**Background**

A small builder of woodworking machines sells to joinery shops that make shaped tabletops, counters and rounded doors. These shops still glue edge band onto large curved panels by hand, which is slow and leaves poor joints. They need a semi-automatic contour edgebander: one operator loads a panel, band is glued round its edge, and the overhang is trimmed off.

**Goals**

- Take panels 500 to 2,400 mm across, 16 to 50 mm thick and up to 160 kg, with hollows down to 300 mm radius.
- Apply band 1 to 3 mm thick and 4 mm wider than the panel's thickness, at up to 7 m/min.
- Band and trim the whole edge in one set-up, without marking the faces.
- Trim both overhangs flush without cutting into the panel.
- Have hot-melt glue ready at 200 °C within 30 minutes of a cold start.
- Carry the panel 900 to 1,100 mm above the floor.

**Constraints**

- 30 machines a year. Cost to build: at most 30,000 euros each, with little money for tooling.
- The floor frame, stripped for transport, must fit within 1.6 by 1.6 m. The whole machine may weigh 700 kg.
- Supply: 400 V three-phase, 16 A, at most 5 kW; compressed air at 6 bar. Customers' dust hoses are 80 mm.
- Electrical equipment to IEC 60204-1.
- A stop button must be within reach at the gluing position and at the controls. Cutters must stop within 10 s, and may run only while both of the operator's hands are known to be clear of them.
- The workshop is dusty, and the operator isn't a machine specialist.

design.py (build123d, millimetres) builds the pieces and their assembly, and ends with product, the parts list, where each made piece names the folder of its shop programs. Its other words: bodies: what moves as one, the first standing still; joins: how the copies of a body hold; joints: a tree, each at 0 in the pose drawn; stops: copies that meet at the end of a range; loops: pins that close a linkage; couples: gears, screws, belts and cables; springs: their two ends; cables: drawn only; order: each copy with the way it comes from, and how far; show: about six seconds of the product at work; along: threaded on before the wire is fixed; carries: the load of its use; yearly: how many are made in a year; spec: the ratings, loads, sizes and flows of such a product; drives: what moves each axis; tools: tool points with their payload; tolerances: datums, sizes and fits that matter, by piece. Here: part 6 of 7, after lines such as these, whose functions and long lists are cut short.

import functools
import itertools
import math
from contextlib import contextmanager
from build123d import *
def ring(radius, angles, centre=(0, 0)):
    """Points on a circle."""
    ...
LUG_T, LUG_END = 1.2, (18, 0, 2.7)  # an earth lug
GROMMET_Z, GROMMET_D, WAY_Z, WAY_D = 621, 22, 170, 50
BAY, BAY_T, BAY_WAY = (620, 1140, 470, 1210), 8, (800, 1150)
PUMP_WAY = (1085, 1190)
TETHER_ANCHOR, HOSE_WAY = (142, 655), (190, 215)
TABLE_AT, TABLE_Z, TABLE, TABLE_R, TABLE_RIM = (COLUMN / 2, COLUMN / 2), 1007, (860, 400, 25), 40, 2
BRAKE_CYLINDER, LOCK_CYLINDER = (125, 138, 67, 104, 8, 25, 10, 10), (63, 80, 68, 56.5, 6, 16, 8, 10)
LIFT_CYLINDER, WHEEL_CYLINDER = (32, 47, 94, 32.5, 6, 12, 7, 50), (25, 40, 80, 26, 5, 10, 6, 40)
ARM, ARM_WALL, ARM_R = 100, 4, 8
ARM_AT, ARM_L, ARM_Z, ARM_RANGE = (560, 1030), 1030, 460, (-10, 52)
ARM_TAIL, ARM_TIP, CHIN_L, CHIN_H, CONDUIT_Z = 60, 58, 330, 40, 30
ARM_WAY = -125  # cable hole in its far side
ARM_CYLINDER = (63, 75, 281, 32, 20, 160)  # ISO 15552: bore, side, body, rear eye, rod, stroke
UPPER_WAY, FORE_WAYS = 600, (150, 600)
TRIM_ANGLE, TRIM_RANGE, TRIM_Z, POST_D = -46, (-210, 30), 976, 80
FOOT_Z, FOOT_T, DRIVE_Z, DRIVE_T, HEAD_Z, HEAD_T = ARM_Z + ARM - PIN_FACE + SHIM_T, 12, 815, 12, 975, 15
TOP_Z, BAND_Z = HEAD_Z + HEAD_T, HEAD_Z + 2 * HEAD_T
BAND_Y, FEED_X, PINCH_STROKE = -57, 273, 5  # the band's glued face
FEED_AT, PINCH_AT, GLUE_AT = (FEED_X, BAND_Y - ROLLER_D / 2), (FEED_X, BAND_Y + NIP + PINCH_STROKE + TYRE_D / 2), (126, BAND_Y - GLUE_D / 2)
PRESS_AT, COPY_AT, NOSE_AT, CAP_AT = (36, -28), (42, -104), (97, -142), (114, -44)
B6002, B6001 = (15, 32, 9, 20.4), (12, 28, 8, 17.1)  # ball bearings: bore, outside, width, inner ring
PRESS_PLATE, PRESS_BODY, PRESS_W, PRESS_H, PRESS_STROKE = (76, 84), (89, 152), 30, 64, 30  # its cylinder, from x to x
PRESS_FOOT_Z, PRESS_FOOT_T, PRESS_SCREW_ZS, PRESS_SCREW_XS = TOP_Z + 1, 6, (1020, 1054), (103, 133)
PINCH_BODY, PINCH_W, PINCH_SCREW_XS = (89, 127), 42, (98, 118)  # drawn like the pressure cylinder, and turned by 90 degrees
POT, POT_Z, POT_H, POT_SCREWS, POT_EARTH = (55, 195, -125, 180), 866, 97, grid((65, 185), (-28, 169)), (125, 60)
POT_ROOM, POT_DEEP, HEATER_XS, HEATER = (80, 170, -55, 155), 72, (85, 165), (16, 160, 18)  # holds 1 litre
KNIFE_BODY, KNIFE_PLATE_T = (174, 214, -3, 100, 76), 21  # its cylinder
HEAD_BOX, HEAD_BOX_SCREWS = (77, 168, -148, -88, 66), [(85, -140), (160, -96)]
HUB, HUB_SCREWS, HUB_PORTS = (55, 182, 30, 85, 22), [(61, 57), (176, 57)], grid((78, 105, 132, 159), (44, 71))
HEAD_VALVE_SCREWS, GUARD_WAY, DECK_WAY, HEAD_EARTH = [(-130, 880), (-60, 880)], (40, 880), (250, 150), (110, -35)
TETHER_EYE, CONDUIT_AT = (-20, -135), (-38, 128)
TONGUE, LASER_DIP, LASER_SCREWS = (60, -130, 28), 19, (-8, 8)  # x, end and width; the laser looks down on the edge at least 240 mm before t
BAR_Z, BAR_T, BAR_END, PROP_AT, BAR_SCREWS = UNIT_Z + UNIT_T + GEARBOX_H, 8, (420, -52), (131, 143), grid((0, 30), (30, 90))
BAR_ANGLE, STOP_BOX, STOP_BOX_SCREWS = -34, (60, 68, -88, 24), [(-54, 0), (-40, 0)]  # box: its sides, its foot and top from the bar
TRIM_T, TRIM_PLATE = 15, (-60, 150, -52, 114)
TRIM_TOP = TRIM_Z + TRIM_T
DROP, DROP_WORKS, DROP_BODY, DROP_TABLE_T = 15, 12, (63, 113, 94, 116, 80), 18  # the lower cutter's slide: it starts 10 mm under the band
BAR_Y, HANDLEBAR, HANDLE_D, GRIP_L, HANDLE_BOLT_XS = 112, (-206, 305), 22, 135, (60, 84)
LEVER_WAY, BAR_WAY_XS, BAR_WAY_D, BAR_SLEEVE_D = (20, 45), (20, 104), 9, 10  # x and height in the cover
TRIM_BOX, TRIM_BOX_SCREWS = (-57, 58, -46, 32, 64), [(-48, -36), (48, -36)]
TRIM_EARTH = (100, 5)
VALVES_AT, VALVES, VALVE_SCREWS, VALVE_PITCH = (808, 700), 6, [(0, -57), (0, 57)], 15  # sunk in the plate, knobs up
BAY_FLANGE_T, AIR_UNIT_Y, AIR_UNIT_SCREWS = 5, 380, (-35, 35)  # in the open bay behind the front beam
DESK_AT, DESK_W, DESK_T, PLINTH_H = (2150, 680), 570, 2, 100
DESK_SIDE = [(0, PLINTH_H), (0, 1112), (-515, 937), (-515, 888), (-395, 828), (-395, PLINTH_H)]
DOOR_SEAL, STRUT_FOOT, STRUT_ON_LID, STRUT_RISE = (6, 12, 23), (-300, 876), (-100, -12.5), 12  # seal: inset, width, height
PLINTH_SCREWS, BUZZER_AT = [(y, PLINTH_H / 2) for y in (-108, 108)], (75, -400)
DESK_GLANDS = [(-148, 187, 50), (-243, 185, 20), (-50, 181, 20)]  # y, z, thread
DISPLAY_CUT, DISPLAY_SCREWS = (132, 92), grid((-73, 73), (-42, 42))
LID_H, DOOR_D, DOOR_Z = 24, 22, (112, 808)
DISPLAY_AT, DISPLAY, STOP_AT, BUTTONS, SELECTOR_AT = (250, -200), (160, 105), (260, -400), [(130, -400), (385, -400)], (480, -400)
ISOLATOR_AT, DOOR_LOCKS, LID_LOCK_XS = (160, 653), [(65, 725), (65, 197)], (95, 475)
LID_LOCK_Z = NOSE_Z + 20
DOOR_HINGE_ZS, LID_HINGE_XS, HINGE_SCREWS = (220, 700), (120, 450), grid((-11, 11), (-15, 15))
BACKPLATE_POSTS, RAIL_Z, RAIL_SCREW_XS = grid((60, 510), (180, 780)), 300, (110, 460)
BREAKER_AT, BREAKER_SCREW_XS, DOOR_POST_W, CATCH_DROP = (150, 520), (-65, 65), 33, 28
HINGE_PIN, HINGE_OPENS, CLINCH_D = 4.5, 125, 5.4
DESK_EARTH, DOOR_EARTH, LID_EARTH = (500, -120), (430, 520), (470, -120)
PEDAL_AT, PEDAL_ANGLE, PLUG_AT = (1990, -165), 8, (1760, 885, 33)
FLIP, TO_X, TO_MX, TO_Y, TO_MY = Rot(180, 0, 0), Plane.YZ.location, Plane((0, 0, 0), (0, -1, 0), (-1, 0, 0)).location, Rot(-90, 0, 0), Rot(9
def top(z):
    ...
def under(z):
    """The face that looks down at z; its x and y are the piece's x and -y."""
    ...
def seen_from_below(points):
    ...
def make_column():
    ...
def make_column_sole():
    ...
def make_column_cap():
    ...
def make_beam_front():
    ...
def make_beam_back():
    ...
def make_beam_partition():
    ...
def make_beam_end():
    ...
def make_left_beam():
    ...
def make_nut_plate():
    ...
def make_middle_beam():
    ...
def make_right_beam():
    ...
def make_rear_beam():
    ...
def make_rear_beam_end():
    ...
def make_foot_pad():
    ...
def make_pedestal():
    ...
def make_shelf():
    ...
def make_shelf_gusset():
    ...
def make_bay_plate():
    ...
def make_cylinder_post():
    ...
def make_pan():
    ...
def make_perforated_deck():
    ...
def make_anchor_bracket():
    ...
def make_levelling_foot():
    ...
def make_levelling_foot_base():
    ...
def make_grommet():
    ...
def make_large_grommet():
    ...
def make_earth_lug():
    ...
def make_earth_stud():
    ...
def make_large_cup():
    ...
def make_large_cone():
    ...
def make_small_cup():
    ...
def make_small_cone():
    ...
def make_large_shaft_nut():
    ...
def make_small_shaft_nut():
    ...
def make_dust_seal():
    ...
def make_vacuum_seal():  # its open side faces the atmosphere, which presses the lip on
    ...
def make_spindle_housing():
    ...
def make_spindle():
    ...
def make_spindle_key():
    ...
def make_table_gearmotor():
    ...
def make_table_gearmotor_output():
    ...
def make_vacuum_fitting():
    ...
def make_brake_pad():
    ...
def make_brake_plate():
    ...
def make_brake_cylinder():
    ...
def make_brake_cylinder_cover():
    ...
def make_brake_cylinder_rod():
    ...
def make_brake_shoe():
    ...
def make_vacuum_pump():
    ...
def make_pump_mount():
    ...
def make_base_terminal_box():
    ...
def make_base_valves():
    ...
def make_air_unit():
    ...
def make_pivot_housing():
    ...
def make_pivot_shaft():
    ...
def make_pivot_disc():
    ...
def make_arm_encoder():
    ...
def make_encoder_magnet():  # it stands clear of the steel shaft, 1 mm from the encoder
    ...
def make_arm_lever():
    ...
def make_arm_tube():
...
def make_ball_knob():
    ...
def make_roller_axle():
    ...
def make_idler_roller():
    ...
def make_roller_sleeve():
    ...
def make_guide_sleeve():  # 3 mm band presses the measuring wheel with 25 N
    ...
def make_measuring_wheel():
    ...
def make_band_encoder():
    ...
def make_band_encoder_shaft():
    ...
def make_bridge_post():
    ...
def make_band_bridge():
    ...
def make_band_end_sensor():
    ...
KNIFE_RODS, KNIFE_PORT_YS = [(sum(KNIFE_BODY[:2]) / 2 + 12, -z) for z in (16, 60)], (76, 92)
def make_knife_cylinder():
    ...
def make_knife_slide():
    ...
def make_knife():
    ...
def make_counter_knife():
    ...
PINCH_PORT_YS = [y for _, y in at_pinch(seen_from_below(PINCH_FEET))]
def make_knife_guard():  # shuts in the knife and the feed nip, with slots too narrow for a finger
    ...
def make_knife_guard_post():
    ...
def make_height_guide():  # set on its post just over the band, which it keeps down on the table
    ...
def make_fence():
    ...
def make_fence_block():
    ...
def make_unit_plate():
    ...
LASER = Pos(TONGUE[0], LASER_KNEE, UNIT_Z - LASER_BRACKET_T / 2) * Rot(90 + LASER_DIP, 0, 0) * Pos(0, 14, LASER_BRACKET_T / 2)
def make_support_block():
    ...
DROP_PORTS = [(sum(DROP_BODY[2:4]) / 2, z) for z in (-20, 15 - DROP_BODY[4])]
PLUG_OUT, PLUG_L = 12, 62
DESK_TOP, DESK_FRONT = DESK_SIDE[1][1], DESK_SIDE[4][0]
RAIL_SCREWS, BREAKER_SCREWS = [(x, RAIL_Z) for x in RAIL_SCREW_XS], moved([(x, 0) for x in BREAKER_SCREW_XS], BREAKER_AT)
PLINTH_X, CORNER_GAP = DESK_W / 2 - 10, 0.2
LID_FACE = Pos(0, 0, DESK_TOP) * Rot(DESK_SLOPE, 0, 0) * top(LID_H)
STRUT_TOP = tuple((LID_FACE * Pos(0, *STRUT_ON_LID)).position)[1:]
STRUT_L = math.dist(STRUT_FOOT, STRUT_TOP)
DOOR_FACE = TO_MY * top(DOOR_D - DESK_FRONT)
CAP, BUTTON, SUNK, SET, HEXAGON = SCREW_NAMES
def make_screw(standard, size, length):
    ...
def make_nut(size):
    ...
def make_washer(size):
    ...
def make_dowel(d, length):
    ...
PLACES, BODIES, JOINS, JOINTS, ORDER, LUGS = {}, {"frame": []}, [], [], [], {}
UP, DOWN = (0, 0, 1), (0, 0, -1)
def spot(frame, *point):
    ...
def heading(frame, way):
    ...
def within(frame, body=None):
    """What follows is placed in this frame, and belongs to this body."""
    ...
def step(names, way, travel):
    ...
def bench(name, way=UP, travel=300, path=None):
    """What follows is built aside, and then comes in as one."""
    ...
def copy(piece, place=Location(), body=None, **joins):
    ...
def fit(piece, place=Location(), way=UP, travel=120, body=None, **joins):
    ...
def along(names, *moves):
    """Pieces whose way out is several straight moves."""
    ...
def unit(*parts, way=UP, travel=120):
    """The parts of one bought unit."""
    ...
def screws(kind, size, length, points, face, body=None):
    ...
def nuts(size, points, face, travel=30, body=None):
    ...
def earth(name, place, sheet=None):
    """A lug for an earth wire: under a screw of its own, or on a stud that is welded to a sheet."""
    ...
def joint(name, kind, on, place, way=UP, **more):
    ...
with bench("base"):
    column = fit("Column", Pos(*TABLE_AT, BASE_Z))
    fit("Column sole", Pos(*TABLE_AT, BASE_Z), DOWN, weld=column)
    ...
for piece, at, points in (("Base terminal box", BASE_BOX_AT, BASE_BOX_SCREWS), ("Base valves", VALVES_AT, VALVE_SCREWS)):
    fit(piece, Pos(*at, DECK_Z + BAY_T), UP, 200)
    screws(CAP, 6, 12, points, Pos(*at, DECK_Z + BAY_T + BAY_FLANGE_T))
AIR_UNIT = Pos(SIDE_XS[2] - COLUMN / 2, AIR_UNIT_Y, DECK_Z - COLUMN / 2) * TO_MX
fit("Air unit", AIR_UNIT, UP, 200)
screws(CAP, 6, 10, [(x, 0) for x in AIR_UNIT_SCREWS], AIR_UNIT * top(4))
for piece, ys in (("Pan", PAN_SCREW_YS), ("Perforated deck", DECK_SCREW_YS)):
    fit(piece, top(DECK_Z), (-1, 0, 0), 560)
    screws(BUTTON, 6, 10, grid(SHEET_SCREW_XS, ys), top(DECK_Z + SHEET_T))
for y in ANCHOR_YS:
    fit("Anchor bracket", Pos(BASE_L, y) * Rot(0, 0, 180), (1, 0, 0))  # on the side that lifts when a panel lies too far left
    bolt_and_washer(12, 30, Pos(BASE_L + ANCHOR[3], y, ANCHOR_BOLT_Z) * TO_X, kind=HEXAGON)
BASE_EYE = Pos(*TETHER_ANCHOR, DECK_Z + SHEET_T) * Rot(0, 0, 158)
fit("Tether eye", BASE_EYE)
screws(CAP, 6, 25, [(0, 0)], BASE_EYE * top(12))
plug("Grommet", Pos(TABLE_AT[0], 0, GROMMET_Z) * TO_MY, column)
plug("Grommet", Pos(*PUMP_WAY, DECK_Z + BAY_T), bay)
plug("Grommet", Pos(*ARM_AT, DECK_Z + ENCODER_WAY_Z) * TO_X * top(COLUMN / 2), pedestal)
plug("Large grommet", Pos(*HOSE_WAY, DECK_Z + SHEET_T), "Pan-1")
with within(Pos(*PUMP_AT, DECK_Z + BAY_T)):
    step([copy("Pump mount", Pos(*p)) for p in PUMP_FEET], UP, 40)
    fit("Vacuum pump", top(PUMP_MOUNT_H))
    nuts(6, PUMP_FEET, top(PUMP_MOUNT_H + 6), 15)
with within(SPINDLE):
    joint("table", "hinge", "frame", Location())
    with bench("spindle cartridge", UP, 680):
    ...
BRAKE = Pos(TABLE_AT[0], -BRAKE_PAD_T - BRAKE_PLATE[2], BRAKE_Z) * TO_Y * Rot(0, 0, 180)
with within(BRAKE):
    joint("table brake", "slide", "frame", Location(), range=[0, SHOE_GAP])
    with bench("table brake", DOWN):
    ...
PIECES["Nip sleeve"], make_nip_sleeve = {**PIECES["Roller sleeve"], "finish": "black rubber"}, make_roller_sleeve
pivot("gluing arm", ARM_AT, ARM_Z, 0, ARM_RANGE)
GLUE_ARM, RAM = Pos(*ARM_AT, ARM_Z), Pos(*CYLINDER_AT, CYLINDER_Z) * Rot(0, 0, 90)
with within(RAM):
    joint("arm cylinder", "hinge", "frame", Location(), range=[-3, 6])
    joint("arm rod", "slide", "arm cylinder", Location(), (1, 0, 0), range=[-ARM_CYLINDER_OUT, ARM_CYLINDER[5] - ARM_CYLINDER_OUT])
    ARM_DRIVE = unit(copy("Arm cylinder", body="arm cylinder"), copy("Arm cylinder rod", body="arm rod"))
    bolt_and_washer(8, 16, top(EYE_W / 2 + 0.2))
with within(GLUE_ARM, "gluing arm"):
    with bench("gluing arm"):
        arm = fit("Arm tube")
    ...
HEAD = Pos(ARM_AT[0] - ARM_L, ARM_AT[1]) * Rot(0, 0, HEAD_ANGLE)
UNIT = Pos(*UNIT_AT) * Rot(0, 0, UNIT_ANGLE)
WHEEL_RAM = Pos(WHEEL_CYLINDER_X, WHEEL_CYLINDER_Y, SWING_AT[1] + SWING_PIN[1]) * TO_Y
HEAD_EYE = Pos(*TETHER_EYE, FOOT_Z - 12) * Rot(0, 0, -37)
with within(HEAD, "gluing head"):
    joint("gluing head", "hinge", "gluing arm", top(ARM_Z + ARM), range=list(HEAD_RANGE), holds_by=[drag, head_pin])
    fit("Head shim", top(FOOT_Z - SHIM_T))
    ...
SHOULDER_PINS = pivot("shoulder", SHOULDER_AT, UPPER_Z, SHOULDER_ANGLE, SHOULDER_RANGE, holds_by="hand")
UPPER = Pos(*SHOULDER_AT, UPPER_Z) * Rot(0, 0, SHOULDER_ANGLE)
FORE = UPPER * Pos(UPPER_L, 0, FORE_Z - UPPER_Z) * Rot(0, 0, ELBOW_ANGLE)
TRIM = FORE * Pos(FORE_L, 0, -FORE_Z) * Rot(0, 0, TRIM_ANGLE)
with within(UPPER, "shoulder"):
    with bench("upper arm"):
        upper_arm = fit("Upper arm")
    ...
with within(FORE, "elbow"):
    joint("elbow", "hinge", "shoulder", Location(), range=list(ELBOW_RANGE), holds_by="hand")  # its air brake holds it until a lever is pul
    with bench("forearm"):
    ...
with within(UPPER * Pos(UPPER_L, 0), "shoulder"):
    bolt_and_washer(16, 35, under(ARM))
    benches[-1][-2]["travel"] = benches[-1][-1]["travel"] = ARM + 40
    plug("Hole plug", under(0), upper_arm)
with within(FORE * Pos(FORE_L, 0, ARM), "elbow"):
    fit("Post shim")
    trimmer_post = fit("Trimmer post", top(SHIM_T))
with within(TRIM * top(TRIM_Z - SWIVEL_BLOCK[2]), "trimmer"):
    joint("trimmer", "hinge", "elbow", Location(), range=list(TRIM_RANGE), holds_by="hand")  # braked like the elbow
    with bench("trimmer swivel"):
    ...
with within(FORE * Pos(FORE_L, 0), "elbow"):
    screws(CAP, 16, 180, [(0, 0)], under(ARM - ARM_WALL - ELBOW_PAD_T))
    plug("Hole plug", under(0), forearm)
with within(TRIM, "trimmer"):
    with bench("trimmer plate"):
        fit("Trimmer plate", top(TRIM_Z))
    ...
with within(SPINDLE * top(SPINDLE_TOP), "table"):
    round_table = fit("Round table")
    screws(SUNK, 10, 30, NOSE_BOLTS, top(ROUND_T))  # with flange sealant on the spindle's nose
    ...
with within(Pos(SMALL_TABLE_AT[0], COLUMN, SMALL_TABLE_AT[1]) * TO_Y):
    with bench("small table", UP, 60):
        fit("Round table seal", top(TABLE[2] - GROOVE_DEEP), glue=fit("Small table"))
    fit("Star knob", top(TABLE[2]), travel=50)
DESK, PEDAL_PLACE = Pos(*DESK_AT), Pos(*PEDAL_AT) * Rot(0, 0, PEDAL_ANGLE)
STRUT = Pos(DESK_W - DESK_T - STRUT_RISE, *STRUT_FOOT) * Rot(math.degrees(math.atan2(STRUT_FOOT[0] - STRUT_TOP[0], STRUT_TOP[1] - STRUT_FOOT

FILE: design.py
DOOR_LATCHES = {f"{name} door lock": DOOR_FACE * Pos(*p) for name, p in zip(("upper", "lower"), DOOR_LOCKS)}
LID_LATCHES = {f"{name} lid lock": Pos(x, DESK_SIDE[2][0], LID_LOCK_Z) * TO_MY for name, x in zip(("left", "right"), LID_LOCK_XS)}


HINGES = {"lid": [Pos(x, 0, DESK_TOP) * TO_Y * Rot(0, 0, 90) for x in LID_HINGE_XS], "door": [Pos(DESK_W, DESK_FRONT, z) * TO_X for z in DOOR_HINGE_ZS]}


CLAMPS = {"side": Pos(DESK_W - DESK_T, -290, 420) * TO_MX, "door": DOOR_FACE * Pos(400, ISOLATOR_AT[1]) * under(-DESK_T) * Rot(0, 0, 90),
          "back": Pos(360, -DESK_T, 950) * TO_MY, "lid": LID_FACE * Pos(360, -90) * under(-DESK_T)}


def cable_clamp(name, sheet):
    fit("Cable clamp", CLAMPS[name], heading(CLAMPS[name], UP), 20, glue=sheet)


def leaf_screws(side):
    return [p for p in HINGE_SCREWS if p[0] * side > 0]


def clinch_nuts(name, side, sheet):
    for place in HINGES[name]:
        with within(place):
            step([copy("Clinch nut", Pos(*p) * under(-DESK_T), press=sheet) for p in leaf_screws(side)], DOWN, 10)


def hinges(name, latches):
    """The lid's gas strut holds it open from 25 degrees on, and brings it to the hinges' stops."""
    joint(name, "hinge", "frame", HINGES[name][0] * top(HINGE_PIN), (0, 1, 0), range=[0, HINGE_OPENS], holds_by="hand", after=dict.fromkeys(latches, 90))
    for place in HINGES[name]:
        with within(place):
            unit(copy("Fixed leaf"), copy("Moving leaf", body=name))
            for side, body in ((1, "frame"), (-1, name)):
                screws(BUTTON, 4, 8, leaf_screws(side), top(3), body)


with within(DESK), bench("desk"):
    desk_back = fit("Desk back")
    clinch_nuts("lid", 1, desk_back)
    cable_clamp("back", desk_back)
    right = fit("Desk right side", Pos(DESK_W - DESK_T, 0) * TO_X, (1, 0, 0), weld=desk_back)
    clinch_nuts("door", 1, right)
    cable_clamp("side", right)
    left = fit("Desk left side", TO_X, (-1, 0, 0), weld=desk_back)
    desk_nose = fit("Desk nose", way=(0, -1, 0), weld=[left, right])
    step([copy("Lid catch", Pos(x, DESK_SIDE[2][0] + DESK_T, LID_LOCK_Z - CATCH_DROP) * TO_Y, weld=desk_nose) for x in LID_LOCK_XS], (0, 1, 0), 20)
    earth("desk", Pos(*DESK_EARTH, PLINTH_H + DESK_T) * Rot(0, 0, 180), desk_back)
    for angle in (0, 180):
        with within(Pos(DESK_W / 2, DESK_FRONT / 2) * Rot(0, 0, angle)):
            fit("Plinth", way=DOWN, weld=desk_back)
            screws(BUTTON, 6, 10, PLINTH_SCREWS, TO_MX * top(PLINTH_X))  # they take floor brackets, where these are wanted
            nuts(6, PLINTH_SCREWS, TO_X * top(DESK_T - PLINTH_X), 15)
    with bench("backplate", (0, -1, 0), 200):
        face = TO_MY * top(DESK_T + 25)
        fit("Backplate", face)
        step([copy("Backplate post", TO_MY * Pos(*p, DESK_T)) for p in BACKPLATE_POSTS], (0, 1, 0), 30)
        screws(BUTTON, 6, 10, BACKPLATE_POSTS, face * top(DESK_T))
        fit("Terminal rail", face * Pos(0, RAIL_Z, DESK_T), (0, -1, 0))
        fit("Main breaker", face * Pos(*BREAKER_AT, DESK_T), (0, -1, 0))
        screws(BUTTON, 4, 8, RAIL_SCREWS + BREAKER_SCREWS, face * top(DESK_T + 1))
        nuts(4, seen_from_below(RAIL_SCREWS + BREAKER_SCREWS), face * FLIP)
    screws(BUTTON, 6, 10, seen_from_below(BACKPLATE_POSTS), TO_Y)
    for x, side in ((0, left), (DESK_W - DOOR_POST_W - 2 * DESK_T, right)):
        fit("Door post", Pos(x, DESK_FRONT + DESK_T) * TO_MY, (0, -1, 0), weld=side)
    fit("Lid seal", travel=30, glue=[left, right])
    for y, z, size in DESK_GLANDS:
        piece = "Large gland" if size > 20 else "Small gland"
        fit(piece, Pos(0, y, z) * TO_MX, (-1, 0, 0))
        fit(piece + " nut", Pos(DESK_T, y, z) * TO_X, (1, 0, 0), 20)
    with bench("desk lid"), within(Location(), "lid"):
        lid = fit("Desk lid")
        clinch_nuts("lid", -1, lid)
        cable_clamp("lid", lid)
        with within(LID_FACE):
            earth("lid", Pos(*LID_EARTH) * under(-DESK_T) * Rot(0, 0, -90), lid)
            fit("Display", Pos(*DISPLAY_AT))
            screws(BUTTON, 4, 8, DISPLAY_SCREWS, Pos(*DISPLAY_AT) * under(-DESK_T))
            unit(copy("Stop collar", Pos(*STOP_AT)), copy("Stop head", Pos(*STOP_AT)))
            step([copy("Push button", Pos(*p)) for p in BUTTONS] + [copy("Selector", Pos(*SELECTOR_AT)), copy("Buzzer", Pos(*BUZZER_AT))], UP, 60)
            step([copy("Panel nut", Pos(*p) * under(-DESK_T)) for p in [STOP_AT, SELECTOR_AT, BUZZER_AT] + BUTTONS], DOWN, 60)
        for name, place in LID_LATCHES.items():
            with within(place):
                joint(name, "hinge", "lid", Location(), DOWN, range=[0, 90], holds_by=unit(copy("Lid lock"), copy("Lid lock core", body=name), travel=40))
                nuts(10, [(0, 0)], under(-DESK_T), 20)
    hinges("lid", LID_LATCHES)
    for name, place in LID_LATCHES.items():
        with within(Location(), name):
            for piece, face in (("Lid hook", top(-12)), ("Button screw M4x8", under(-14))):
                along([copy(piece, place * face)], (0, 30, 0), (0, 130, -60), (0, 0, -400), (0, -400, 0))  # through the door's opening
    joint("strut rod", "hinge", "frame", STRUT, (1, 0, 0), range=[-4, 8])
    joint("strut tube", "slide", "strut rod", STRUT, range=[-9, 190])
    along([copy("Strut rod", STRUT, "strut rod"), copy("Strut tube", STRUT * top(STRUT_L), "strut tube"), copy("Strut ball", STRUT * TO_X), copy("Strut ball", STRUT * top(STRUT_L) * TO_X, "lid")],
          (-50, 0, 0), (0, -40, -450), (0, -420, 0))  # through the door's opening
    for point, body in ((STRUT_FOOT, "frame"), (STRUT_TOP, "lid")):
        nuts(6, [point], TO_X * top(DESK_W), 15, body)
    with bench("desk door", path=[(20, 0, 0), (0, -300, 0)]), within(Location(), "door"):
        door = fit("Desk door")
        clinch_nuts("door", -1, door)
        cable_clamp("door", door)
        with within(DOOR_FACE):
            fit("Door seal", top(-DESK_T), DOWN, 40, glue=door)
            earth("door", Pos(*DOOR_EARTH) * under(-DESK_T), door)
            unit(copy("Isolator", Pos(*ISOLATOR_AT)), copy("Isolator handle", Pos(*ISOLATOR_AT)))
            fit("Panel nut", Pos(*ISOLATOR_AT) * under(-DESK_T), DOWN, 60)
        for name, place in DOOR_LATCHES.items():
            with within(place):
                joint(name, "hinge", "door", Location(), range=[0, 90], holds_by=unit(copy("Door lock"), copy("Door lock core", body=name), travel=50))
                fit("Panel nut", under(-DESK_T), DOWN, 60)
                fit("Door tongue", top(-DOOR_D - DESK_T), DOWN, 20, name)
                screws(BUTTON, 6, 10, [(0, 0)], under(-DOOR_D - DESK_T - 3), name)
    hinges("door", DOOR_LATCHES)
unit(copy("Pedal", PEDAL_PLACE), copy("Pedal hood", PEDAL_PLACE))
MAINS_PLUG = Pos(*PLUG_AT) * TO_X
fit("Mains plug", MAINS_PLUG)


# ======== Cables, hoses and air tubes, through corners that are rounded off
FLOOR = Location()
LEAD, SIGNAL, RED, GREEN, EARTH = "black rubber", "grey plastic", "#c8261c plastic", "#2f9a4c plastic", "green-yellow plastic"
CABLES = []


def on(body, frame, *points):
    return [(body, (frame * Pos(*p)).position) for p in points]


def rounded(corners, widest):
    """A route: (body, point, direction) at its ends and along each bend, whose radius is as wide as its legs allow."""
    points = [p for _, p in corners]
    ways = [(b - a).normalized() for a, b in zip(points, points[1:])]
    turns = [0, *(math.tan(math.radians(a.get_angle(b)) / 2) for a, b in zip(ways, ways[1:])), 0]
    room = [((b - a).length - 0.5) / (s + t + 1e-9) for a, b, s, t in zip(points, points[1:], turns, turns[1:])]
    route = [(*corners[0], ways[0])]
    for (body, p), a, b, turn, radius in zip(corners[1:], ways, ways[1:], turns[1:], map(min, room, room[1:], [widest] * len(room))):
        middle = [(body, p + (b - a).normalized() * radius * (math.hypot(1, turn) - 1), (a + b).normalized())] if turn > 0.3 else []
        route += [(body, p - a * radius * turn, a), *middle, (body, p + b * radius * turn, b)]
    return route + [(*corners[-1], ways[-1])]


def carried(route, side):
    """A step to the side of a route, taken along it without twist."""
    sides = [side]
    for (*_, before), (*_, way) in zip(route, route[1:]):
        sides.append(sides[-1] - (before + way) * (sides[-1].dot(way) / (1 + before.dot(way))))
    return sides


def beside(route, angle, distance):
    """A route that runs along another in a bundle."""
    side = Plane((0, 0, 0), route[0][2].cross(Vector(0.01, 0, 1)), route[0][2]).from_local_coords((*ring(distance, [angle])[0], 0))
    return [(body, p + side, way) for (body, p, way), side in zip(route, carried(route, side))]


def through(before, conduit, after):
    """Two routes, joined by a run inside a conduit."""
    sides = carried(conduit, before[-1][1] - conduit[0][1])
    runs = [0, *itertools.accumulate((b[1] - a[1]).length for a, b in zip(conduit, conduit[1:]))]
    twist = sides[-1].get_signed_angle(after[0][1] - conduit[-1][1], conduit[-1][2]) / runs[-1]
    return before + [(body, p + side.rotate(Axis((0, 0, 0), way), run * twist), way) for (body, p, way), side, run in zip(conduit, sides, runs)][2:-1] + after


def backward(route):
    return [(body, p, -way) for body, p, way in route[::-1]]


def onward(route, run, corners, widest=45):
    """A route that goes straight on, and then through more corners."""
    body, p, way = route[-1]
    return route[:-1] + rounded([(body, p), (body, p + way * run), *corners], widest)


def lead(d, finish, route):
    CABLES.append({"d": d, "finish": finish, "through": [[body, [round(v, 2) for v in p], [round(v, 4) for v in way]] for body, p, way in route]})


def fixed(d, finish, *points, frame=FLOOR, body="frame", widest=60):
    lead(d, finish, rounded(on(body, frame, *points), widest))


def port(body, frame, size, rear, run=26):
    """The last corner and the end of a tube at a short-stroke cylinder."""
    side, length = size[1:3]
    return on(body, frame, *[((1 if rear else -1) * side / 6, -side / 2 - 14 - out, 9 - length if rear else -9) for out in (run, 0)])


def lug(name, run):
    """The last corner and the end of an earth wire."""
    (body, place), (x, y, z) = LUGS[name], LUG_END
    return on(body, place, (x + run, y, z), (x, y, z))


def clamped(name, across, height, ends):
    """Two corners, between which a cable runs through a clamp of the desk."""
    return on(name if name in HINGES else "frame", DESK * CLAMPS[name], *[(across, y, height) for y in ends])


def earth_wire(name, corners, run=25):
    lead(4, EARTH, rounded(corners + lug(name, run), 25))


# ---- Desk and floor
RAIL_Y, ON_DOOR, ON_LID = DESK_AT[1] - 50, DESK * DOOR_FACE, DESK * LID_FACE
BREAKER_X, BREAKER_Z = DESK_AT[0] + BREAKER_AT[0], BREAKER_AT[1]
for side, start in ((-1, on("frame", FLOOR, spot(MAINS_PLUG, 0, 0, 150), spot(MAINS_PLUG, 0, 0, 230), (2040, 880, 110), (2040, 740, 260), (2060, 630, 181), (2230, 630, 181), (2300, 560, 250))),
                    (1, on("frame", FLOOR, (BREAKER_X, RAIL_Y, BREAKER_Z + 45), (BREAKER_X, RAIL_Y, BREAKER_Z + 130), (2450, 520, 600)))):  # to the isolator and back, with slack by the hinges
    x, z = ISOLATOR_AT[0], ISOLATOR_AT[1] + 6 * side
    slack = on("frame", FLOOR, (2600, 430 + 12 * side, 620)) + on("door", ON_DOOR, (520, z, -70))
    lead(12, SIGNAL, rounded(start + on("frame", FLOOR, (2560, 440 + 8 * side, 270)) + clamped("side", 6 * side, 9, (-110, 80)) + slack + clamped("door", -6 * side, 9, (-90, 50))
                             + on("door", ON_DOOR, (260, z, -100), (x, z, -100), (x, z, -45)), 60))
fixed(12, SIGNAL, (BREAKER_X, RAIL_Y, BREAKER_Z - 45), (BREAKER_X, RAIL_Y, RAIL_Z + 26))
earth_wire("desk", on("frame", FLOOR, (2570, RAIL_Y, RAIL_Z - 26), (2570, RAIL_Y, 190)))
earth_wire("door", on("frame", FLOOR, (2590, RAIL_Y, RAIL_Z + 26), (2590, RAIL_Y, 400), (2660, 430, 330), (2665, 330, 420)), 45)  # a slack wire from the terminal rail to the door's stud
earth_wire("lid", on("frame", FLOOR, (2575, RAIL_Y, RAIL_Z + 26), (2575, RAIL_Y, 850), (2520, 600, 1000)) + on("lid", ON_LID, (440, -35, -20)), 45)
CONDUIT = rounded(on("frame", FLOOR, (2150, 532, 187), (1990, 532, 187), (1740, 400, 23), (1560, 110, 23), (1490, -135, 23), (1270, -10, 23), (1190, 190, 23), (1000, 260, 23), (930, 390, 163), (930, 560, 163)), 170)
lead(44, LEAD, CONDUIT)
for k in range(3):  # the cables in it: power, inverter outputs and signals
    lead(15, SIGNAL, onward(backward(beside(CONDUIT, 120 * k, 9)), 180 - 30 * k, on("frame", FLOOR, (2380 - 30 * k, RAIL_Y, 190), (2380 - 30 * k, RAIL_Y, RAIL_Z - 26)), 50))
COIL = [(x, y, 5.5 + 1.7 * k) for k in range(19) for x, y in ring(160 - 1.5 * k, [10 - 60 * k], (1885, 255))]
fixed(11, LEAD, (2440, RAIL_Y, RAIL_Z - 26), (2440, RAIL_Y, 185), (2440, 437, 185), (2040, 437, 185), (1990, 430, 10), *COIL, spot(PEDAL_PLACE, 0, 250, 26), spot(PEDAL_PLACE, 0, 148, 26), widest=170)
for k, (point, depth) in enumerate([(DISPLAY_AT, 40), *((p, 45) for p in (BUTTONS[0], STOP_AT, BUTTONS[1], SELECTOR_AT, BUZZER_AT))]):
    x, across, height = 2380 + 34 * k, 7 * (k % 3 - 1), 6 + 6 * (k // 3)
    lead(6, SIGNAL, rounded(on("lid", ON_LID, (*point, -depth), (*point, -85), (360 + across, -215, -75)) + clamped("lid", across, height, (70, -60)) + on("frame", FLOOR, (2400 + across, 620, 1030))
                            + clamped("back", across, height, (50, -40)) + on("frame", FLOOR, (x, RAIL_Y, 800), (x, RAIL_Y, RAIL_Z + 26)), 30))

# ---- Base, but for the tubes of the table brake and the arm cylinder
fixed(12, LEAD, (872, 612, 170), (770, 612, 170), (770, 90, 170), (116, 90, 170), (116, 90, 230), widest=42)  # table motor and its brake
fixed(6, SIGNAL, (872, 600, 155), (782, 600, 155), (782, 80, 155), (80, 80, 155), (80, 80, 210))  # table encoder
for d, finish, aside, z, end in ((10, LEAD, -3, 195, (1160, 985, 366)), (6, SIGNAL, 5.2, 210, (1140, 970, 400))):  # pump; its vacuum switch and release valve
    x, y = PUMP_WAY[0] + aside, PUMP_WAY[1]
    fixed(d, finish, (988, 780, z), (1040, 780, z), (1040, 900, z), (x, y, z), (x, y, 300), (end[0], y, end[2]), end, widest=45)
VALVES_X, VALVES_FRONT, VALVES_BACK = VALVES_AT[0], *(VALVES_AT[1] + side * (VALVES * VALVE_PITCH / 2 - 0.5) for side in (-1, 1))
fixed(6, SIGNAL, (872, 708, 218), (VALVES_X + 28, 708, 218))  # valves
earth_wire("base", on("frame", FLOOR, (988, 610, 190), (1050, 590, 190)), 35)
fixed(6, SIGNAL, (988, 700, 155), (1015, 700, 155), (1015, 540, 155), (1078, 480, 155), spot(AIR_UNIT, -24, -13, 42))  # dump valve and pressure switch
fixed(8, RED, spot(AIR_UNIT, -24, 0, 28), (1092, 500, 168), (1030, 560, 168), (1030, 860, 150), (VALVES_X + 21, 860, 218), (VALVES_X + 21, VALVES_BACK, 218))
fixed(10, RED, spot(AIR_UNIT, 0, -65, 28), (1092, AIR_UNIT_Y, 30), (1400, 560, 6), (1700, 960, 6), (1780, 1200, 6), widest=150)  # air supply
fixed(14, "#8b8474 rubber", (1005, 1115, 556), (920, 1115, 556), (880, 980, 380), (850, 400, 310), (850, 400, 55), (190, 400, 55), (*HOSE_WAY, 55), (*HOSE_WAY, 420), (80, 250, 650), (80, 250, 806), (80, 181, 806))
for side, finish in ((1, RED), (-1, GREEN)):
    x, y, z = TABLE_AT[0] + 3.1 * side, 24.5, 175 + 3.1 * side
    lead(6, finish, rounded(on("frame", FLOOR, *[(VALVES_X + 10 + 4 * side, to, 215) for to in (VALVES_FRONT, 590)], (748 + 4 * side, 500, 215), (748 + 4 * side, 300, z), (748 + 4 * side, 68, z), (135 + 3.1 * side, 68, z), (135 + 3.1 * side, 20, 260),
                                (135 + 3.1 * side, 20, 505), (x, y, 570), (x, y, GROMMET_Z), (x, -30, GROMMET_Z), (x, -30, 710)) + port("frame", BRAKE, BRAKE_CYLINDER, side < 0, 40), 19))
    reach = ARM_CYLINDER[3] + (17 if side > 0 else ARM_CYLINDER[2] - 17)
    lead(8, finish, rounded(on("frame", FLOOR, *[(VALVES_X - 10 + 5 * side, to, 208) for to in (VALVES_FRONT, 600)], (730 + 5 * side, 520, 208), (730 + 5 * side, 440 - 5 * side, 208), (690, 440 - 5 * side, 290), (590 + 5 * side, 480, 310))
                            + on("arm cylinder", RAM, (reach, 117 - 5 * side, 0), (reach, ARM_CYLINDER[1] / 2 + 18, 0)), 40))
lead(4, SIGNAL, rounded(on("frame", FLOOR, (900, 805, 200), (900, 900, 200), (BAY_WAY[0] + 22, BAY_WAY[1] - 18, 200), (BAY_WAY[0] + 22, BAY_WAY[1] - 18, 300), (800, 750, 300)) + on("arm cylinder", RAM, (150, -80, 0), (150, -35.5, 0)), 30))
fixed(5, SIGNAL, (890, 805, 215), (890, 900, 215), (BAY_WAY[0], BAY_WAY[1] - 28, 215), (BAY_WAY[0], BAY_WAY[1] - 28, 266), (700, ARM_AT[1], 266), (ARM_AT[0] + 18, ARM_AT[1], 266), widest=22)  # arm encoder

# ---- Gluing arm: two air tubes, a screened power cable 12 G 1.5 and a signal cable 25 x 0.25, which pass the swivel boss on either side
ARM_LEADS = ((6, RED, 0, -11), (13, SIGNAL, 8, 0), (10, LEAD, -8, 0), (6, GREEN, 0, 11))
NOSE_X, HUB_Z = CHIN_X - ARM_WALL - 10, FOOT_Z + FOOT_T + HUB[4]
HEAD_CONDUIT = rounded(on("gluing arm", GLUE_ARM, (NOSE_X, 0, CONDUIT_Z), (-1200, 0, CONDUIT_Z), (-1200, -170, -150), (-1165, -40, -330)) + on("gluing head", HEAD, (*CONDUIT_AT, 230), (*CONDUIT_AT, FOOT_Z)), 150)
lead(34, LEAD, HEAD_CONDUIT)
for d, finish, dy, dz in ARM_LEADS:
    start, x, y, z = (930 + 2 * dy, 805, 170) if dy else (VALVES_X + dz, VALVES_BACK, 208), BAY_WAY[0] - 10 + dz, BAY_WAY[1] + 6 + dy, CONDUIT_Z + dz
    past = math.copysign(39, dy)
    in_arm = (on("frame", FLOOR, start, (start[0], 950, start[2]), (x, y, 170), (x, y, 420 + dz), (640, 1260 + dy, 430 + dz))
              + on("gluing arm", GLUE_ARM, (ARM_WAY - dy, 200 + dy, ARM / 2 + dz), (ARM_WAY - dy, dy, ARM / 2 + dz), (-850, dy, z), (-960, past, z), (-1049.4, past, z), (-1073.5 - 4 * (not dy), dy, z), (NOSE_X, dy, z)))
    x, y, z, valve_x, valve_y = CONDUIT_AT[0] - dy, CONDUIT_AT[1] + dz, 640 + dz, 225 + dz / 3, 44 + dz / 3
    to_valves = (50, -112 + dz / 3, 668), (190, -112 + dz / 3, 668), (190, -20, 690), *[(valve_x, valve_y, up) for up in (760, 895)], *[(365 + dz / 2, to, 895) for to in (valve_y, -65.5)]
    ends = [(x, 57, HUB_Z - 11), (HUB[0], 57, HUB_Z - 11)] if dy < 0 else [(-85, 30, z), (-30, -118, z), *([(HEAD_BOX[0], -118, z)] if dy else to_valves)]
    lead(d, finish, through(rounded(in_arm, 3.4 * d + 4), HEAD_CONDUIT, rounded(on("gluing head", HEAD, (x, y, FOOT_Z), (x, y, z), *ends), 70 if dy else 30)))
earth_wire("gluing arm", on("frame", FLOOR, (975, 805, 190), (975, 1000, 190), (BAY_WAY[0] + 18, BAY_WAY[1] + 18, 190), (BAY_WAY[0] + 18, BAY_WAY[1] + 18, 390), (640, 1270, 400))
           + on("gluing arm", GLUE_ARM, (ARM_WAY - 25, 200, 25)), 45)
lead(11, LEAD, rounded(on("gluing head", HEAD * HEAD_EYE, (50, 0, 6), (95, 0, 6)) + on("frame", FLOOR, (-170, 765, 355)) + on("frame", BASE_EYE, (110, 0, 30), (50, 0, 6)), 250))  # elastic tether


# ---- Gluing head
def in_head(d, finish, *points, widest=36):
    fixed(d, finish, *points, frame=HEAD, body="gluing head", widest=widest)


def from_box(x0, z0, x, y, z):
    """Out of the terminal box, round the sensor hub, and up through the cable way."""
    return (x0, HEAD_BOX[3], z0), (x0, 80 - x0, z0), (x, 80 - x0, z0), (x, y, z0), (x, y, z)


def from_hub(k, x, y, z):
    """Out of a socket of the sensor hub, and up through the cable way."""
    socket_at, lane = HUB_PORTS[-1 - k], 700 + 10 * k
    return (*socket_at, HUB_Z + 12), (*socket_at, lane), (x, y, lane), (x, y, z)


def from_valve(valve, k):
    """Up from one of a valve's two outlets, past the band table."""
    x, y = 356 + 16 * k, -72.5 - VALVE_PITCH * valve
    return (x, y, 908), (x, y, 935), (x + 14, y, 985)


in_head(10, LEAD, (134, HEAD_BOX[3], 650), (134, 0, 650), (205, 8, 675), (205, 72, 675), (FEED_X, 72, 675), (FEED_X, FEED_AT[1] + 85, 675))  # feed motor
for lane, x in enumerate(HEATER_XS):
    in_head(6, "white plastic", *from_box(90, 612 + 10 * lane, 212, 190 - 9 * lane, 878 + 9 * lane), (212, 250 - 9 * lane, 878 + 9 * lane), (x, 250 - 9 * lane, 878), (x, 188, 878), widest=20)
in_head(4, GREEN, *from_hub(0, 212, 160, 896), (212, 228, 896), (125, 228, 878), (125, 194, 878), widest=15)  # thermocouple
in_head(8, LEAD, *from_box(112, 634, 250, 158, 1095), spot(UNIT, 5, 200, 1095), spot(UNIT, 5, 200, 1166), widest=26)  # wheel motor
in_head(5, LEAD, *from_hub(2, 250, 142, 1128), (130, 45, 1128), spot(UNIT, TONGUE[0] + 18, -70, 1165), spot(UNIT * LASER, 0, 19, -35), spot(UNIT * LASER, 0, 19, 0))  # laser
in_head(4, SIGNAL, *from_hub(4, 250, 80, 970), (295, -20, 970), (295, -150, 970), (310, -205, 970), (290, -237, 970), (214, -237, 970), (214, -237, 1020), (238, -237, 1020), widest=15)  # band end, under the band's way
in_head(5, SIGNAL, *from_hub(6, 244, 70, 970), (287, -20, 970), (287, -140, 970), (273, -173, 970), widest=20)  # band encoder
in_head(6, SIGNAL, *from_hub(1, 255, 55, 876), (400, 55, 876), (365, -10, 865), (365, -65.5, 865), widest=22)  # valves
in_head(12, LEAD, *from_hub(3, 240, 44, 870), (392, 44, 870), (392, 32, 1040), (*BAR_END, 1100), (*BAR_END, BAR_Z + STOP_BOX[2] - 18), widest=45)  # stop station
earth_wire("head", on("gluing head", HEAD, (HEAD_EARTH[0], HEAD_BOX[3], FOOT_Z + FOOT_T + 5)), 12)
earth_wire("pot", on("gluing head", HEAD, *from_box(101, 612, 228, 131, POT_Z + POT_EARTH[1])), 85)
ARCH = rounded(on("gluing head", HEAD, (384, 5, 1040), (400, 5, 1285), (250, 40, 1398), (110, 80, 1402), (45, 100, 1378)), 200)
lead(18, LEAD, ARCH)

for k, finish in enumerate((RED, GREEN)):
    tube_way = onward(beside(ARCH, 90 + 180 * k, 3.2), 10, port("gluing head", HEAD * UNIT * WHEEL_RAM, WHEEL_CYLINDER, k, 30))
    lead(6, finish, onward(backward(tube_way), 40, on("gluing head", HEAD, *from_valve(0, k)[1::-1])))
    (*_, (x, y, _)), z = from_valve(1, k), BAND_Z + PRESS_H / 2
    in_head(6, finish, *from_valve(1, k), (x, y, z - 5 + 16 * k), (366, -20, z - 5 + 16 * k), (366, PINCH_PORT_YS[k], z), (FEED_X + PINCH_W / 2 + 14, PINCH_PORT_YS[k], z), widest=20)
    (*_, (x, y, _)), high = from_valve(2, k), 1120 - 8 * k
    in_head(6, finish, *from_valve(2, k), (x, y, high), (250, 24, high), *[(PRESS_SCREW_XS[k], 24, up) for up in (high, z)], (PRESS_SCREW_XS[k], PRESS_AT[1] + PRESS_W / 2 + 14, z), widest=22)
    y, z = KNIFE_PORT_YS[k], BAND_Z + KNIFE_BODY[4] / 2
    in_head(6, finish, *from_valve(3, k), (430 - 30 * k, -120, high + 12), (350, -20, high + 12), (368, y, high + 12), (368, y, z), (KNIFE_BODY[1] + 14, y, z))

# ---- Trimming arm: a screened cable, and round it eight tubes for the two brakes and the two cutter slides
TO_ELBOW = (on("frame", FLOOR, (885, 500, 150), (885, 360, 150), (690, 400, 150), (690, 420, 345), (330, 440, 290), (330, 210, 330))
            + on("shoulder", UPPER, (-140, 0, 60), (380, -14, 55), (UPPER_WAY, -24, 50), (UPPER_WAY, 180, 50)) + on("elbow", FORE, (-90, 250, 45), (40, 270, 55)))
WHOLE = rounded(TO_ELBOW + on("elbow", FORE, (FORE_WAYS[0], 190, 50), (FORE_WAYS[0], -24, 50), (FORE_WAYS[1], -24, 50), (FORE_WAYS[1], 150, 50), (FORE_WAYS[1], 150, 170)), 72)
lead(20, LEAD, onward(backward(onward(backward(WHOLE), 30, on("frame", FLOOR, (885, 595, 150)))), 60, on("elbow", TRIM, (-205, -20, 960)) + on("trimmer", TRIM, (-110, -170, 1020), (-5, -150, 1020), (-5, TRIM_BOX[2], 1020)), 80))
for name, angle, run, height, corners in (("upper arm", 22.5, 62, 170, TO_ELBOW[:-3] + on("shoulder", UPPER, (UPPER_WAY, 130, 50))), ("forearm", 67.5, 25, 130, TO_ELBOW)):
    wire = onward(beside(rounded(corners, 72), angle, 17), run, lug(name, 40), 20)
    lead(4, EARTH, onward(backward(wire), 30, on("frame", FLOOR, (877, 570, height), (877, 595, height)), 20))
LOCK_PLACES, LIFT_PLACE, (LOWER_PLUG, UPPER_PLUG) = PLACES["Lock cylinder"], PLACES["Lift cylinder"][0], PLACES["Cutter motor plug"]
for k in range(8):
    rear, drop = k % 2, 9 * (k % 2)
    port_y, port_z = DROP_PORTS[rear]
    ends = (port("elbow", LOCK_PLACES[0], LOCK_CYLINDER, rear, 60),
            on("trimmer", TRIM, (-170, -10, 900 + drop)) + port("trimmer", LOCK_PLACES[1], LOCK_CYLINDER, rear, 70),
            on("trimmer", TRIM, (-150, 60, 830 + drop), (-24 - 2 * drop, 93 - 2 * drop, 830 + drop)) + port("trimmer", LIFT_PLACE, LIFT_CYLINDER, rear, 20 + 2 * drop),
            on("trimmer", TRIM, (-120, -100, 790 + drop), (110 + drop, -70, 800 + drop), *[(DROP_BODY[1] + out, port_y, TRIM_Z + port_z) for out in (50, 14)]))[k // 2]
    tube_way = onward(beside(WHOLE if k > 1 else rounded(TO_ELBOW[:-2] + on("elbow", FORE, (-135, 230, 5)), 72), 45 * k, 13.5), 50, ends)
    lead(6, GREEN if rear else RED, onward(backward(tube_way), 20, on("frame", FLOOR, *[(VALVES_X - 24.5 + 7 * k, 678, z) for z in (150, 200)])))
# Each cutter motor has a four-core cable; its earth core earths the motor and the plate that the motor is screwed to
lead(12, LEAD, rounded(on("trimmer", TRIM, (-35, TRIM_BOX[2], 1020), (-35, -115, 1020), (-130, -90, 890), (-215, -10, 930), (-215, 30, 1170), (-165, 70, 1385))
                       + on("cutter lift", UPPER_PLUG, (0, PLUG_L + 70, PLUG_OUT), (0, PLUG_L, PLUG_OUT)), 90))
lead(10, LEAD, rounded(on("trimmer", TRIM, (25, TRIM_BOX[2], 1005), (25, -95, 1005), (-80, -170, 985), (-85, -130, 810), (70, -85, 735))
                       + on("cutter drop", LOWER_PLUG, (0, PLUG_L + 70, PLUG_OUT), (0, PLUG_L, PLUG_OUT)), 110))
earth_wire("trimmer", on("trimmer", TRIM, (TRIM_BOX[1], TRIM_EARTH[1], TRIM_TOP + 4)), 8)
for x, way_x, end in zip((LEVER_WAY[0] - 1.6, LEVER_WAY[0] + 1.6), BAR_WAY_XS, HANDLEBAR):  # the levers' switches, through the handlebar
    low, high = TRIM_Z + LEVER_WAY[1], BRIDGE_Z + TRIM_T + HANDLE_D / 2
    fixed(3, LEAD, (x, TRIM_BOX[3], low), (x, 53, low), (way_x, 53, high), (way_x, BAR_Y + 5.2, high), (end, BAR_Y + 5.2, high), frame=TRIM, body="trimmer", widest=10)

if __name__ == "__main__":
    assembly = Compound(children=[
        *[place * make_column() for place in PLACES["Column"]],  # Column
        *[place * make_column_sole() for place in PLACES["Column sole"]],  # Column sole
        *[place * make_column_cap() for place in PLACES["Column cap"]],  # Column cap
        *[place * make_brake_pad() for place in PLACES["Brake pad"]],  # Brake pad
        *[place * make_beam_back() for place in PLACES["Beam back"]],  # Beam back
        *[place * make_foot_pad() for place in PLACES["Foot pad"]],  # Foot pad
        *[place * make_beam_partition() for place in PLACES["Beam partition"]],  # Beam partition
        *[place * make_beam_front() for place in PLACES["Beam front"]],  # Beam front
        *[place * make_beam_end() for place in PLACES["Beam end"]],  # Beam end
        *[place * make_left_beam() for place in PLACES["Left beam"]],  # Left beam
        *[place * make_nut_plate() for place in PLACES["Nut plate"]],  # Nut plate
        *[place * make_middle_beam() for place in PLACES["Middle beam"]],  # Middle beam
        *[place * make_right_beam() for place in PLACES["Right beam"]],  # Right beam
        *[place * make_rear_beam() for place in PLACES["Rear beam"]],  # Rear beam
        *[place * make_rear_beam_end() for place in PLACES["Rear beam end"]],  # Rear beam end
        *[place * make_pedestal() for place in PLACES["Pedestal"]],  # Pedestal
        *[place * make_shelf() for place in PLACES["Shelf"]],  # Shelf
        *[place * make_shelf_gusset() for place in PLACES["Shelf gusset"]],  # Shelf gusset
        *[place * make_bay_plate() for place in PLACES["Bay plate"]],  # Bay plate
        *[place * make_cylinder_post() for place in PLACES["Cylinder post"]],  # Cylinder post
        *[place * make_levelling_foot() for place in PLACES["Levelling foot"]],  # Levelling foot
        *[place * make_levelling_foot_base() for place in PLACES["Levelling foot base"]],  # Levelling foot base
        *[place * make_nut(16) for place in PLACES["Nut M16"]],  # Nut M16
        *[place * make_washer(16) for place in PLACES["Washer M16"]],  # Washer M16
        *[place * make_earth_lug() for place in PLACES["Earth lug"]],  # Earth lug
        *[place * make_screw(CAP, 5, 8) for place in PLACES["Cap screw M5x8"]],  # Cap screw M5x8
        *[place * make_base_terminal_box() for place in PLACES["Base terminal box"]],  # Base terminal box
        *[place * make_screw(CAP, 6, 12) for place in PLACES["Cap screw M6x12"]],  # Cap screw M6x12
        *[place * make_base_valves() for place in PLACES["Base valves"]],  # Base valves
        *[place * make_air_unit() for place in PLACES["Air unit"]],  # Air unit
        *[place * make_screw(CAP, 6, 10) for place in PLACES["Cap screw M6x10"]],  # Cap screw M6x10
        *[place * make_pan() for place in PLACES["Pan"]],  # Pan
        *[place * make_screw(BUTTON, 6, 10) for place in PLACES["Button screw M6x10"]],  # Button screw M6x10
        *[place * make_perforated_deck() for place in PLACES["Perforated deck"]],  # Perforated deck
        *[place * make_anchor_bracket() for place in PLACES["Anchor bracket"]],  # Anchor bracket
        *[place * make_washer(12) for place in PLACES["Washer M12"]],  # Washer M12
        *[place * make_screw(HEXAGON, 12, 30) for place in PLACES["Hexagon bolt M12x30"]],  # Hexagon bolt M12x30
        *[place * make_tether_eye() for place in PLACES["Tether eye"]],  # Tether eye
        *[place * make_screw(CAP, 6, 25) for place in PLACES["Cap screw M6x25"]],  # Cap screw M6x25
        *[place * make_grommet() for place in PLACES["Grommet"]],  # Grommet
        *[place * make_large_grommet() for place in PLACES["Large grommet"]],  # Large grommet
        *[place * make_pump_mount() for place in PLACES["Pump mount"]],  # Pump mount
        *[place * make_vacuum_pump() for place in PLACES["Vacuum pump"]],  # Vacuum pump
        *[place * make_nut(6) for place in PLACES["Nut M6"]],  # Nut M6
        *[place * make_spindle_housing() for place in PLACES["Spindle housing"]],  # Spindle housing
        *[place * make_vacuum_seal() for place in PLACES["Vacuum seal"]],  # Vacuum seal
        *[place * make_large_cup() for place in PLACES["Large cup"]],  # Large cup
        *[place * make_large_cone() for place in PLACES["Large cone"]],  # Large cone
        *[place * make_spindle() for place in PLACES["Spindle"]],  # Spindle
        *[place * make_spindle_key() for place in PLACES["Spindle key"]],  # Spindle key
        *[place * make_large_shaft_nut() for place in PLACES["Large shaft nut"]],  # Large shaft nut
        *[place * make_dust_seal() for place in PLACES["Dust seal"]],  # Dust seal
        *[place * make_table_gearmotor() for place in PLACES["Table gearmotor"]],  # Table gearmotor
        *[place * make_table_gearmotor_output() for place in PLACES["Table gearmotor output"]],  # Table gearmotor output
        *[place * make_screw(SUNK, 8, 25) for place in PLACES["Countersunk screw M8x25"]],  # Countersunk screw M8x25
        *[place * make_screw(CAP, 10, 30) for place in PLACES["Cap screw M10x30"]],  # Cap screw M10x30
        *[place * make_vacuum_fitting() for place in PLACES["Vacuum fitting"]],  # Vacuum fitting
        *[place * make_brake_plate() for place in PLACES["Brake plate"]],  # Brake plate
        *[place * make_brake_cylinder() for place in PLACES["Brake cylinder"]],  # Brake cylinder
        *[place * make_brake_cylinder_rod() for place in PLACES["Brake cylinder rod"]],  # Brake cylinder rod
        *[place * make_brake_cylinder_cover() for place in PLACES["Brake cylinder cover"]],  # Brake cylinder cover
        *[place * make_screw(BUTTON, 8, 16) for place in PLACES["Button screw M8x16"]],  # Button screw M8x16
        *[place * make_brake_shoe() for place in PLACES["Brake shoe"]],  # Brake shoe
        *[place * make_screw(CAP, 8, 80) for place in PLACES["Cap screw M8x80"]],  # Cap screw M8x80
        *[place * make_pivot_housing() for place in PLACES["Pivot housing"]],  # Pivot housing
        *[place * make_pivot_shaft() for place in PLACES["Pivot shaft"]],  # Pivot shaft
        *[place * make_encoder_magnet() for place in PLACES["Encoder magnet"]],  # Encoder magnet
        *[place * make_arm_encoder() for place in PLACES["Arm encoder"]],  # Arm encoder
        *[place * make_screw(CAP, 10, 45) for place in PLACES["Cap screw M10x45"]],  # Cap screw M10x45
        *[place * make_pivot_disc() for place in PLACES["Pivot disc"]],  # Pivot disc
        *[place * make_screw(SUNK, 10, 30) for place in PLACES["Countersunk screw M10x30"]],  # Countersunk screw M10x30
        *[place * make_arm_cylinder() for place in PLACES["Arm cylinder"]],  # Arm cylinder
        *[place * make_arm_cylinder_rod() for place in PLACES["Arm cylinder rod"]],  # Arm cylinder rod
        *[place * make_washer(8) for place in PLACES["Washer M8"]],  # Washer M8
        *[place * make_screw(CAP, 8, 16) for place in PLACES["Cap screw M8x16"]],  # Cap screw M8x16
        *[place * make_arm_tube() for place in PLACES["Arm tube"]],  # Arm tube
        *[place * make_arm_lever() for place in PLACES["Arm lever"]],  # Arm lever
        *[place * make_arm_gusset() for place in PLACES["Arm gusset"]],  # Arm gusset
        *[place * make_arm_chin() for place in PLACES["Arm chin"]],  # Arm chin
        *[place * make_swivel_boss() for place in PLACES["Swivel boss"]],  # Swivel boss
        *[place * make_head_stop() for place in PLACES["Head stop"]],  # Head stop
        *[place * make_arm_nose() for place in PLACES["Arm nose"]],  # Arm nose
        *[place * make_tube_end() for place in PLACES["Tube end"]],  # Tube end
        *[place * make_earth_stud() for place in PLACES["Earth stud"]],  # Earth stud
        *[place * make_nut(5) for place in PLACES["Nut M5"]],  # Nut M5
        *[place * make_screw(CAP, 10, 25) for place in PLACES["Cap screw M10x25"]],  # Cap screw M10x25
        *[place * make_conduit_sleeve() for place in PLACES["Conduit sleeve"]],  # Conduit sleeve
        *[place * make_coil_tray() for place in PLACES["Coil tray"]],  # Coil tray
        *[place * make_wear_plate() for place in PLACES["Wear plate"]],  # Wear plate
        *[place * make_screw(BUTTON, 4, 8) for place in PLACES["Button screw M4x8"]],  # Button screw M4x8
        *[place * make_small_cup() for place in PLACES["Small cup"]],  # Small cup
        *[place * make_small_cone() for place in PLACES["Small cone"]],  # Small cone
        *[place * make_swivel_pin() for place in PLACES["Swivel pin"]],  # Swivel pin
        *[place * make_felt_ring() for place in PLACES["Felt ring"]],  # Felt ring
        *[place * make_small_shaft_nut() for place in PLACES["Small shaft nut"]],  # Small shaft nut
        *[place * make_boss_cap() for place in PLACES["Boss cap"]],  # Boss cap
        *[place * make_screw(CAP, 4, 14) for place in PLACES["Cap screw M4x14"]],  # Cap screw M4x14
        *[place * make_drag_screw() for place in PLACES["Drag screw"]],  # Drag screw
        *[place * make_nut(12) for place in PLACES["Nut M12"]],  # Nut M12
        *[place * make_head_shim() for place in PLACES["Head shim"]],  # Head shim
        *[place * make_head_deck() for place in PLACES["Head deck"]],  # Head deck
        *[place * make_pot_spacer() for place in PLACES["Pot spacer"]],  # Pot spacer
        *[place * make_glue_pot() for place in PLACES["Glue pot"]],  # Glue pot
        *[place * make_pot_bush() for place in PLACES["Pot bush"]],  # Pot bush
        *[place * make_pot_plug() for place in PLACES["Pot plug"]],  # Pot plug
        *[place * make_heater() for place in PLACES["Heater"]],  # Heater
        *[place * make_screw(CAP, 5, 12) for place in PLACES["Cap screw M5x12"]],  # Cap screw M5x12
        *[place * make_thermocouple() for place in PLACES["Thermocouple"]],  # Thermocouple
        *[place * make_spring_washer() for place in PLACES["Spring washer"]],  # Spring washer
        *[place * make_screw(CAP, 6, 110) for place in PLACES["Cap screw M6x110"]],  # Cap screw M6x110
        *[place * make_ball_ring(B6002, True) for place in PLACES["Outer ring 6002"]],  # Outer ring 6002
        *[place * make_ball_ring(B6002, False) for place in PLACES["Inner ring 6002"]],  # Inner ring 6002
        *[place * make_feed_shaft() for place in PLACES["Feed shaft"]],  # Feed shaft
        *[place * make_glue_shaft() for place in PLACES["Glue shaft"]],  # Glue shaft
        *[place * make_chain_cover() for place in PLACES["Chain cover"]],  # Chain cover
        *[place * make_key() for place in PLACES["Key"]],  # Key
        *[place * make_sprocket() for place in PLACES["Sprocket"]],  # Sprocket
        *[place * make_screw(SET, 5, 8) for place in PLACES["Set screw M5x8"]],  # Set screw M5x8
        *[place * make_glue_sprocket() for place in PLACES["Glue sprocket"]],  # Glue sprocket
        *[place * make_chain() for place in PLACES["Chain"]],  # Chain
        *[place * make_upper_post() for place in PLACES["Upper post"]],  # Upper post
        *[place * make_screw(SUNK, 8, 30) for place in PLACES["Countersunk screw M8x30"]],  # Countersunk screw M8x30
        *[place * make_glue_tower() for place in PLACES["Glue tower"]],  # Glue tower
        *[place * make_dowel(6, 16) for place in PLACES["Dowel 6x16"]],  # Dowel 6x16
        *[place * make_diamond_pin() for place in PLACES["Diamond pin"]],  # Diamond pin
        *[place * make_doctor_blade() for place in PLACES["Doctor blade"]],  # Doctor blade
        *[place * make_screw(BUTTON, 4, 10) for place in PLACES["Button screw M4x10"]],  # Button screw M4x10
        *[place * make_pot_lid() for place in PLACES["Pot lid"]],  # Pot lid
        *[place * make_ball_knob() for place in PLACES["Ball knob"]],  # Ball knob
        *[place * make_screw(BUTTON, 8, 20) for place in PLACES["Button screw M8x20"]],  # Button screw M8x20
        *[place * make_roller_disc() for place in PLACES["Roller disc"]],  # Roller disc
        *[place * make_screw(SUNK, 5, 25) for place in PLACES["Countersunk screw M5x25"]],  # Countersunk screw M5x25
        *[place * make_band_table() for place in PLACES["Band table"]],  # Band table
        *[place * make_counter_knife() for place in PLACES["Counter knife"]],  # Counter knife
        *[place * make_screw(SUNK, 6, 25) for place in PLACES["Countersunk screw M6x25"]],  # Countersunk screw M6x25
        *[place * make_band_encoder() for place in PLACES["Band encoder"]],  # Band encoder
        *[place * make_band_encoder_shaft() for place in PLACES["Band encoder shaft"]],  # Band encoder shaft
        *[place * make_screw(SUNK, 4, 20) for place in PLACES["Countersunk screw M4x20"]],  # Countersunk screw M4x20
        *[place * make_measuring_wheel() for place in PLACES["Measuring wheel"]],  # Measuring wheel
        *[place * make_knife_cylinder() for place in PLACES["Knife cylinder"]],  # Knife cylinder
        *[place * make_knife_slide() for place in PLACES["Knife slide"]],  # Knife slide
        *[place * make_screw(CAP, 6, 90) for place in PLACES["Cap screw M6x90"]],  # Cap screw M6x90
        *[place * make_knife() for place in PLACES["Knife"]],  # Knife
        *[place * make_screw(BUTTON, 5, 12) for place in PLACES["Button screw M5x12"]],  # Button screw M5x12
        *[place * make_pressure_cylinder() for place in PLACES["Pressure cylinder"]],  # Pressure cylinder
        *[place * make_pressure_slide() for place in PLACES["Pressure slide"]],  # Pressure slide
        *[place * make_pressure_foot() for place in PLACES["Pressure foot"]],  # Pressure foot
        *[place * make_pinch_cylinder() for place in PLACES["Pinch cylinder"]],  # Pinch cylinder
        *[place * make_pinch_slide() for place in PLACES["Pinch slide"]],  # Pinch slide
        *[place * make_guide_block() for place in PLACES["Guide block"]],  # Guide block
        *[place * make_band_guide() for place in PLACES["Band guide"]],  # Band guide
        *[place * make_screw(CAP, 6, 70) for place in PLACES["Cap screw M6x70"]],  # Cap screw M6x70
        *[place * make_tower_head() for place in PLACES["Tower head"]],  # Tower head
        *[place * make_small_bush() for place in PLACES["Small bush"]],  # Small bush
        *[place * make_screw(CAP, 6, 140) for place in PLACES["Cap screw M6x140"]],  # Cap screw M6x140
        *[place * make_cap_ring() for place in PLACES["Cap ring"]],  # Cap ring
        *[place * make_tower_cap() for place in PLACES["Tower cap"]],  # Tower cap
        *[place * make_feed_roller() for place in PLACES["Feed roller"]],  # Feed roller
        *[place * make_washer(6) for place in PLACES["Washer M6"]],  # Washer M6
        *[place * make_fence_block() for place in PLACES["Fence block"]],  # Fence block
        *[place * make_fence() for place in PLACES["Fence"]],  # Fence
        *[place * make_screw(CAP, 6, 45) for place in PLACES["Cap screw M6x45"]],  # Cap screw M6x45
        *[place * make_roller_stool() for place in PLACES["Roller stool"]],  # Roller stool
        *[place * make_roller_axle() for place in PLACES["Roller axle"]],  # Roller axle
        *[place * make_idler_roller() for place in PLACES["Idler roller"]],  # Idler roller
        *[place * make_roller_sleeve() for place in PLACES["Roller sleeve"]],  # Roller sleeve
        *[place * make_screw(CAP, 6, 80) for place in PLACES["Cap screw M6x80"]],  # Cap screw M6x80
        *[place * make_nip_sleeve() for place in PLACES["Nip sleeve"]],  # Nip sleeve
        *[place * make_copy_roller() for place in PLACES["Copy roller"]],  # Copy roller
        *[place * make_guide_sleeve() for place in PLACES["Guide sleeve"]],  # Guide sleeve
        *[place * make_band_end_sensor() for place in PLACES["Band end sensor"]],  # Band end sensor
        *[place * make_screw(CAP, 4, 45) for place in PLACES["Cap screw M4x45"]],  # Cap screw M4x45
        *[place * make_bridge_post() for place in PLACES["Bridge post"]],  # Bridge post
        *[place * make_band_bridge() for place in PLACES["Band bridge"]],  # Band bridge
        *[place * make_knife_guard_post() for place in PLACES["Knife guard post"]],  # Knife guard post
        *[place * make_height_guide() for place in PLACES["Height guide"]],  # Height guide
        *[place * make_screw(SET, 5, 12) for place in PLACES["Set screw M5x12"]],  # Set screw M5x12
        *[place * make_knife_guard() for place in PLACES["Knife guard"]],  # Knife guard
        *[place * make_support_block() for place in PLACES["Support block"]],  # Support block
        *[place * make_unit_plate() for place in PLACES["Unit plate"]],  # Unit plate
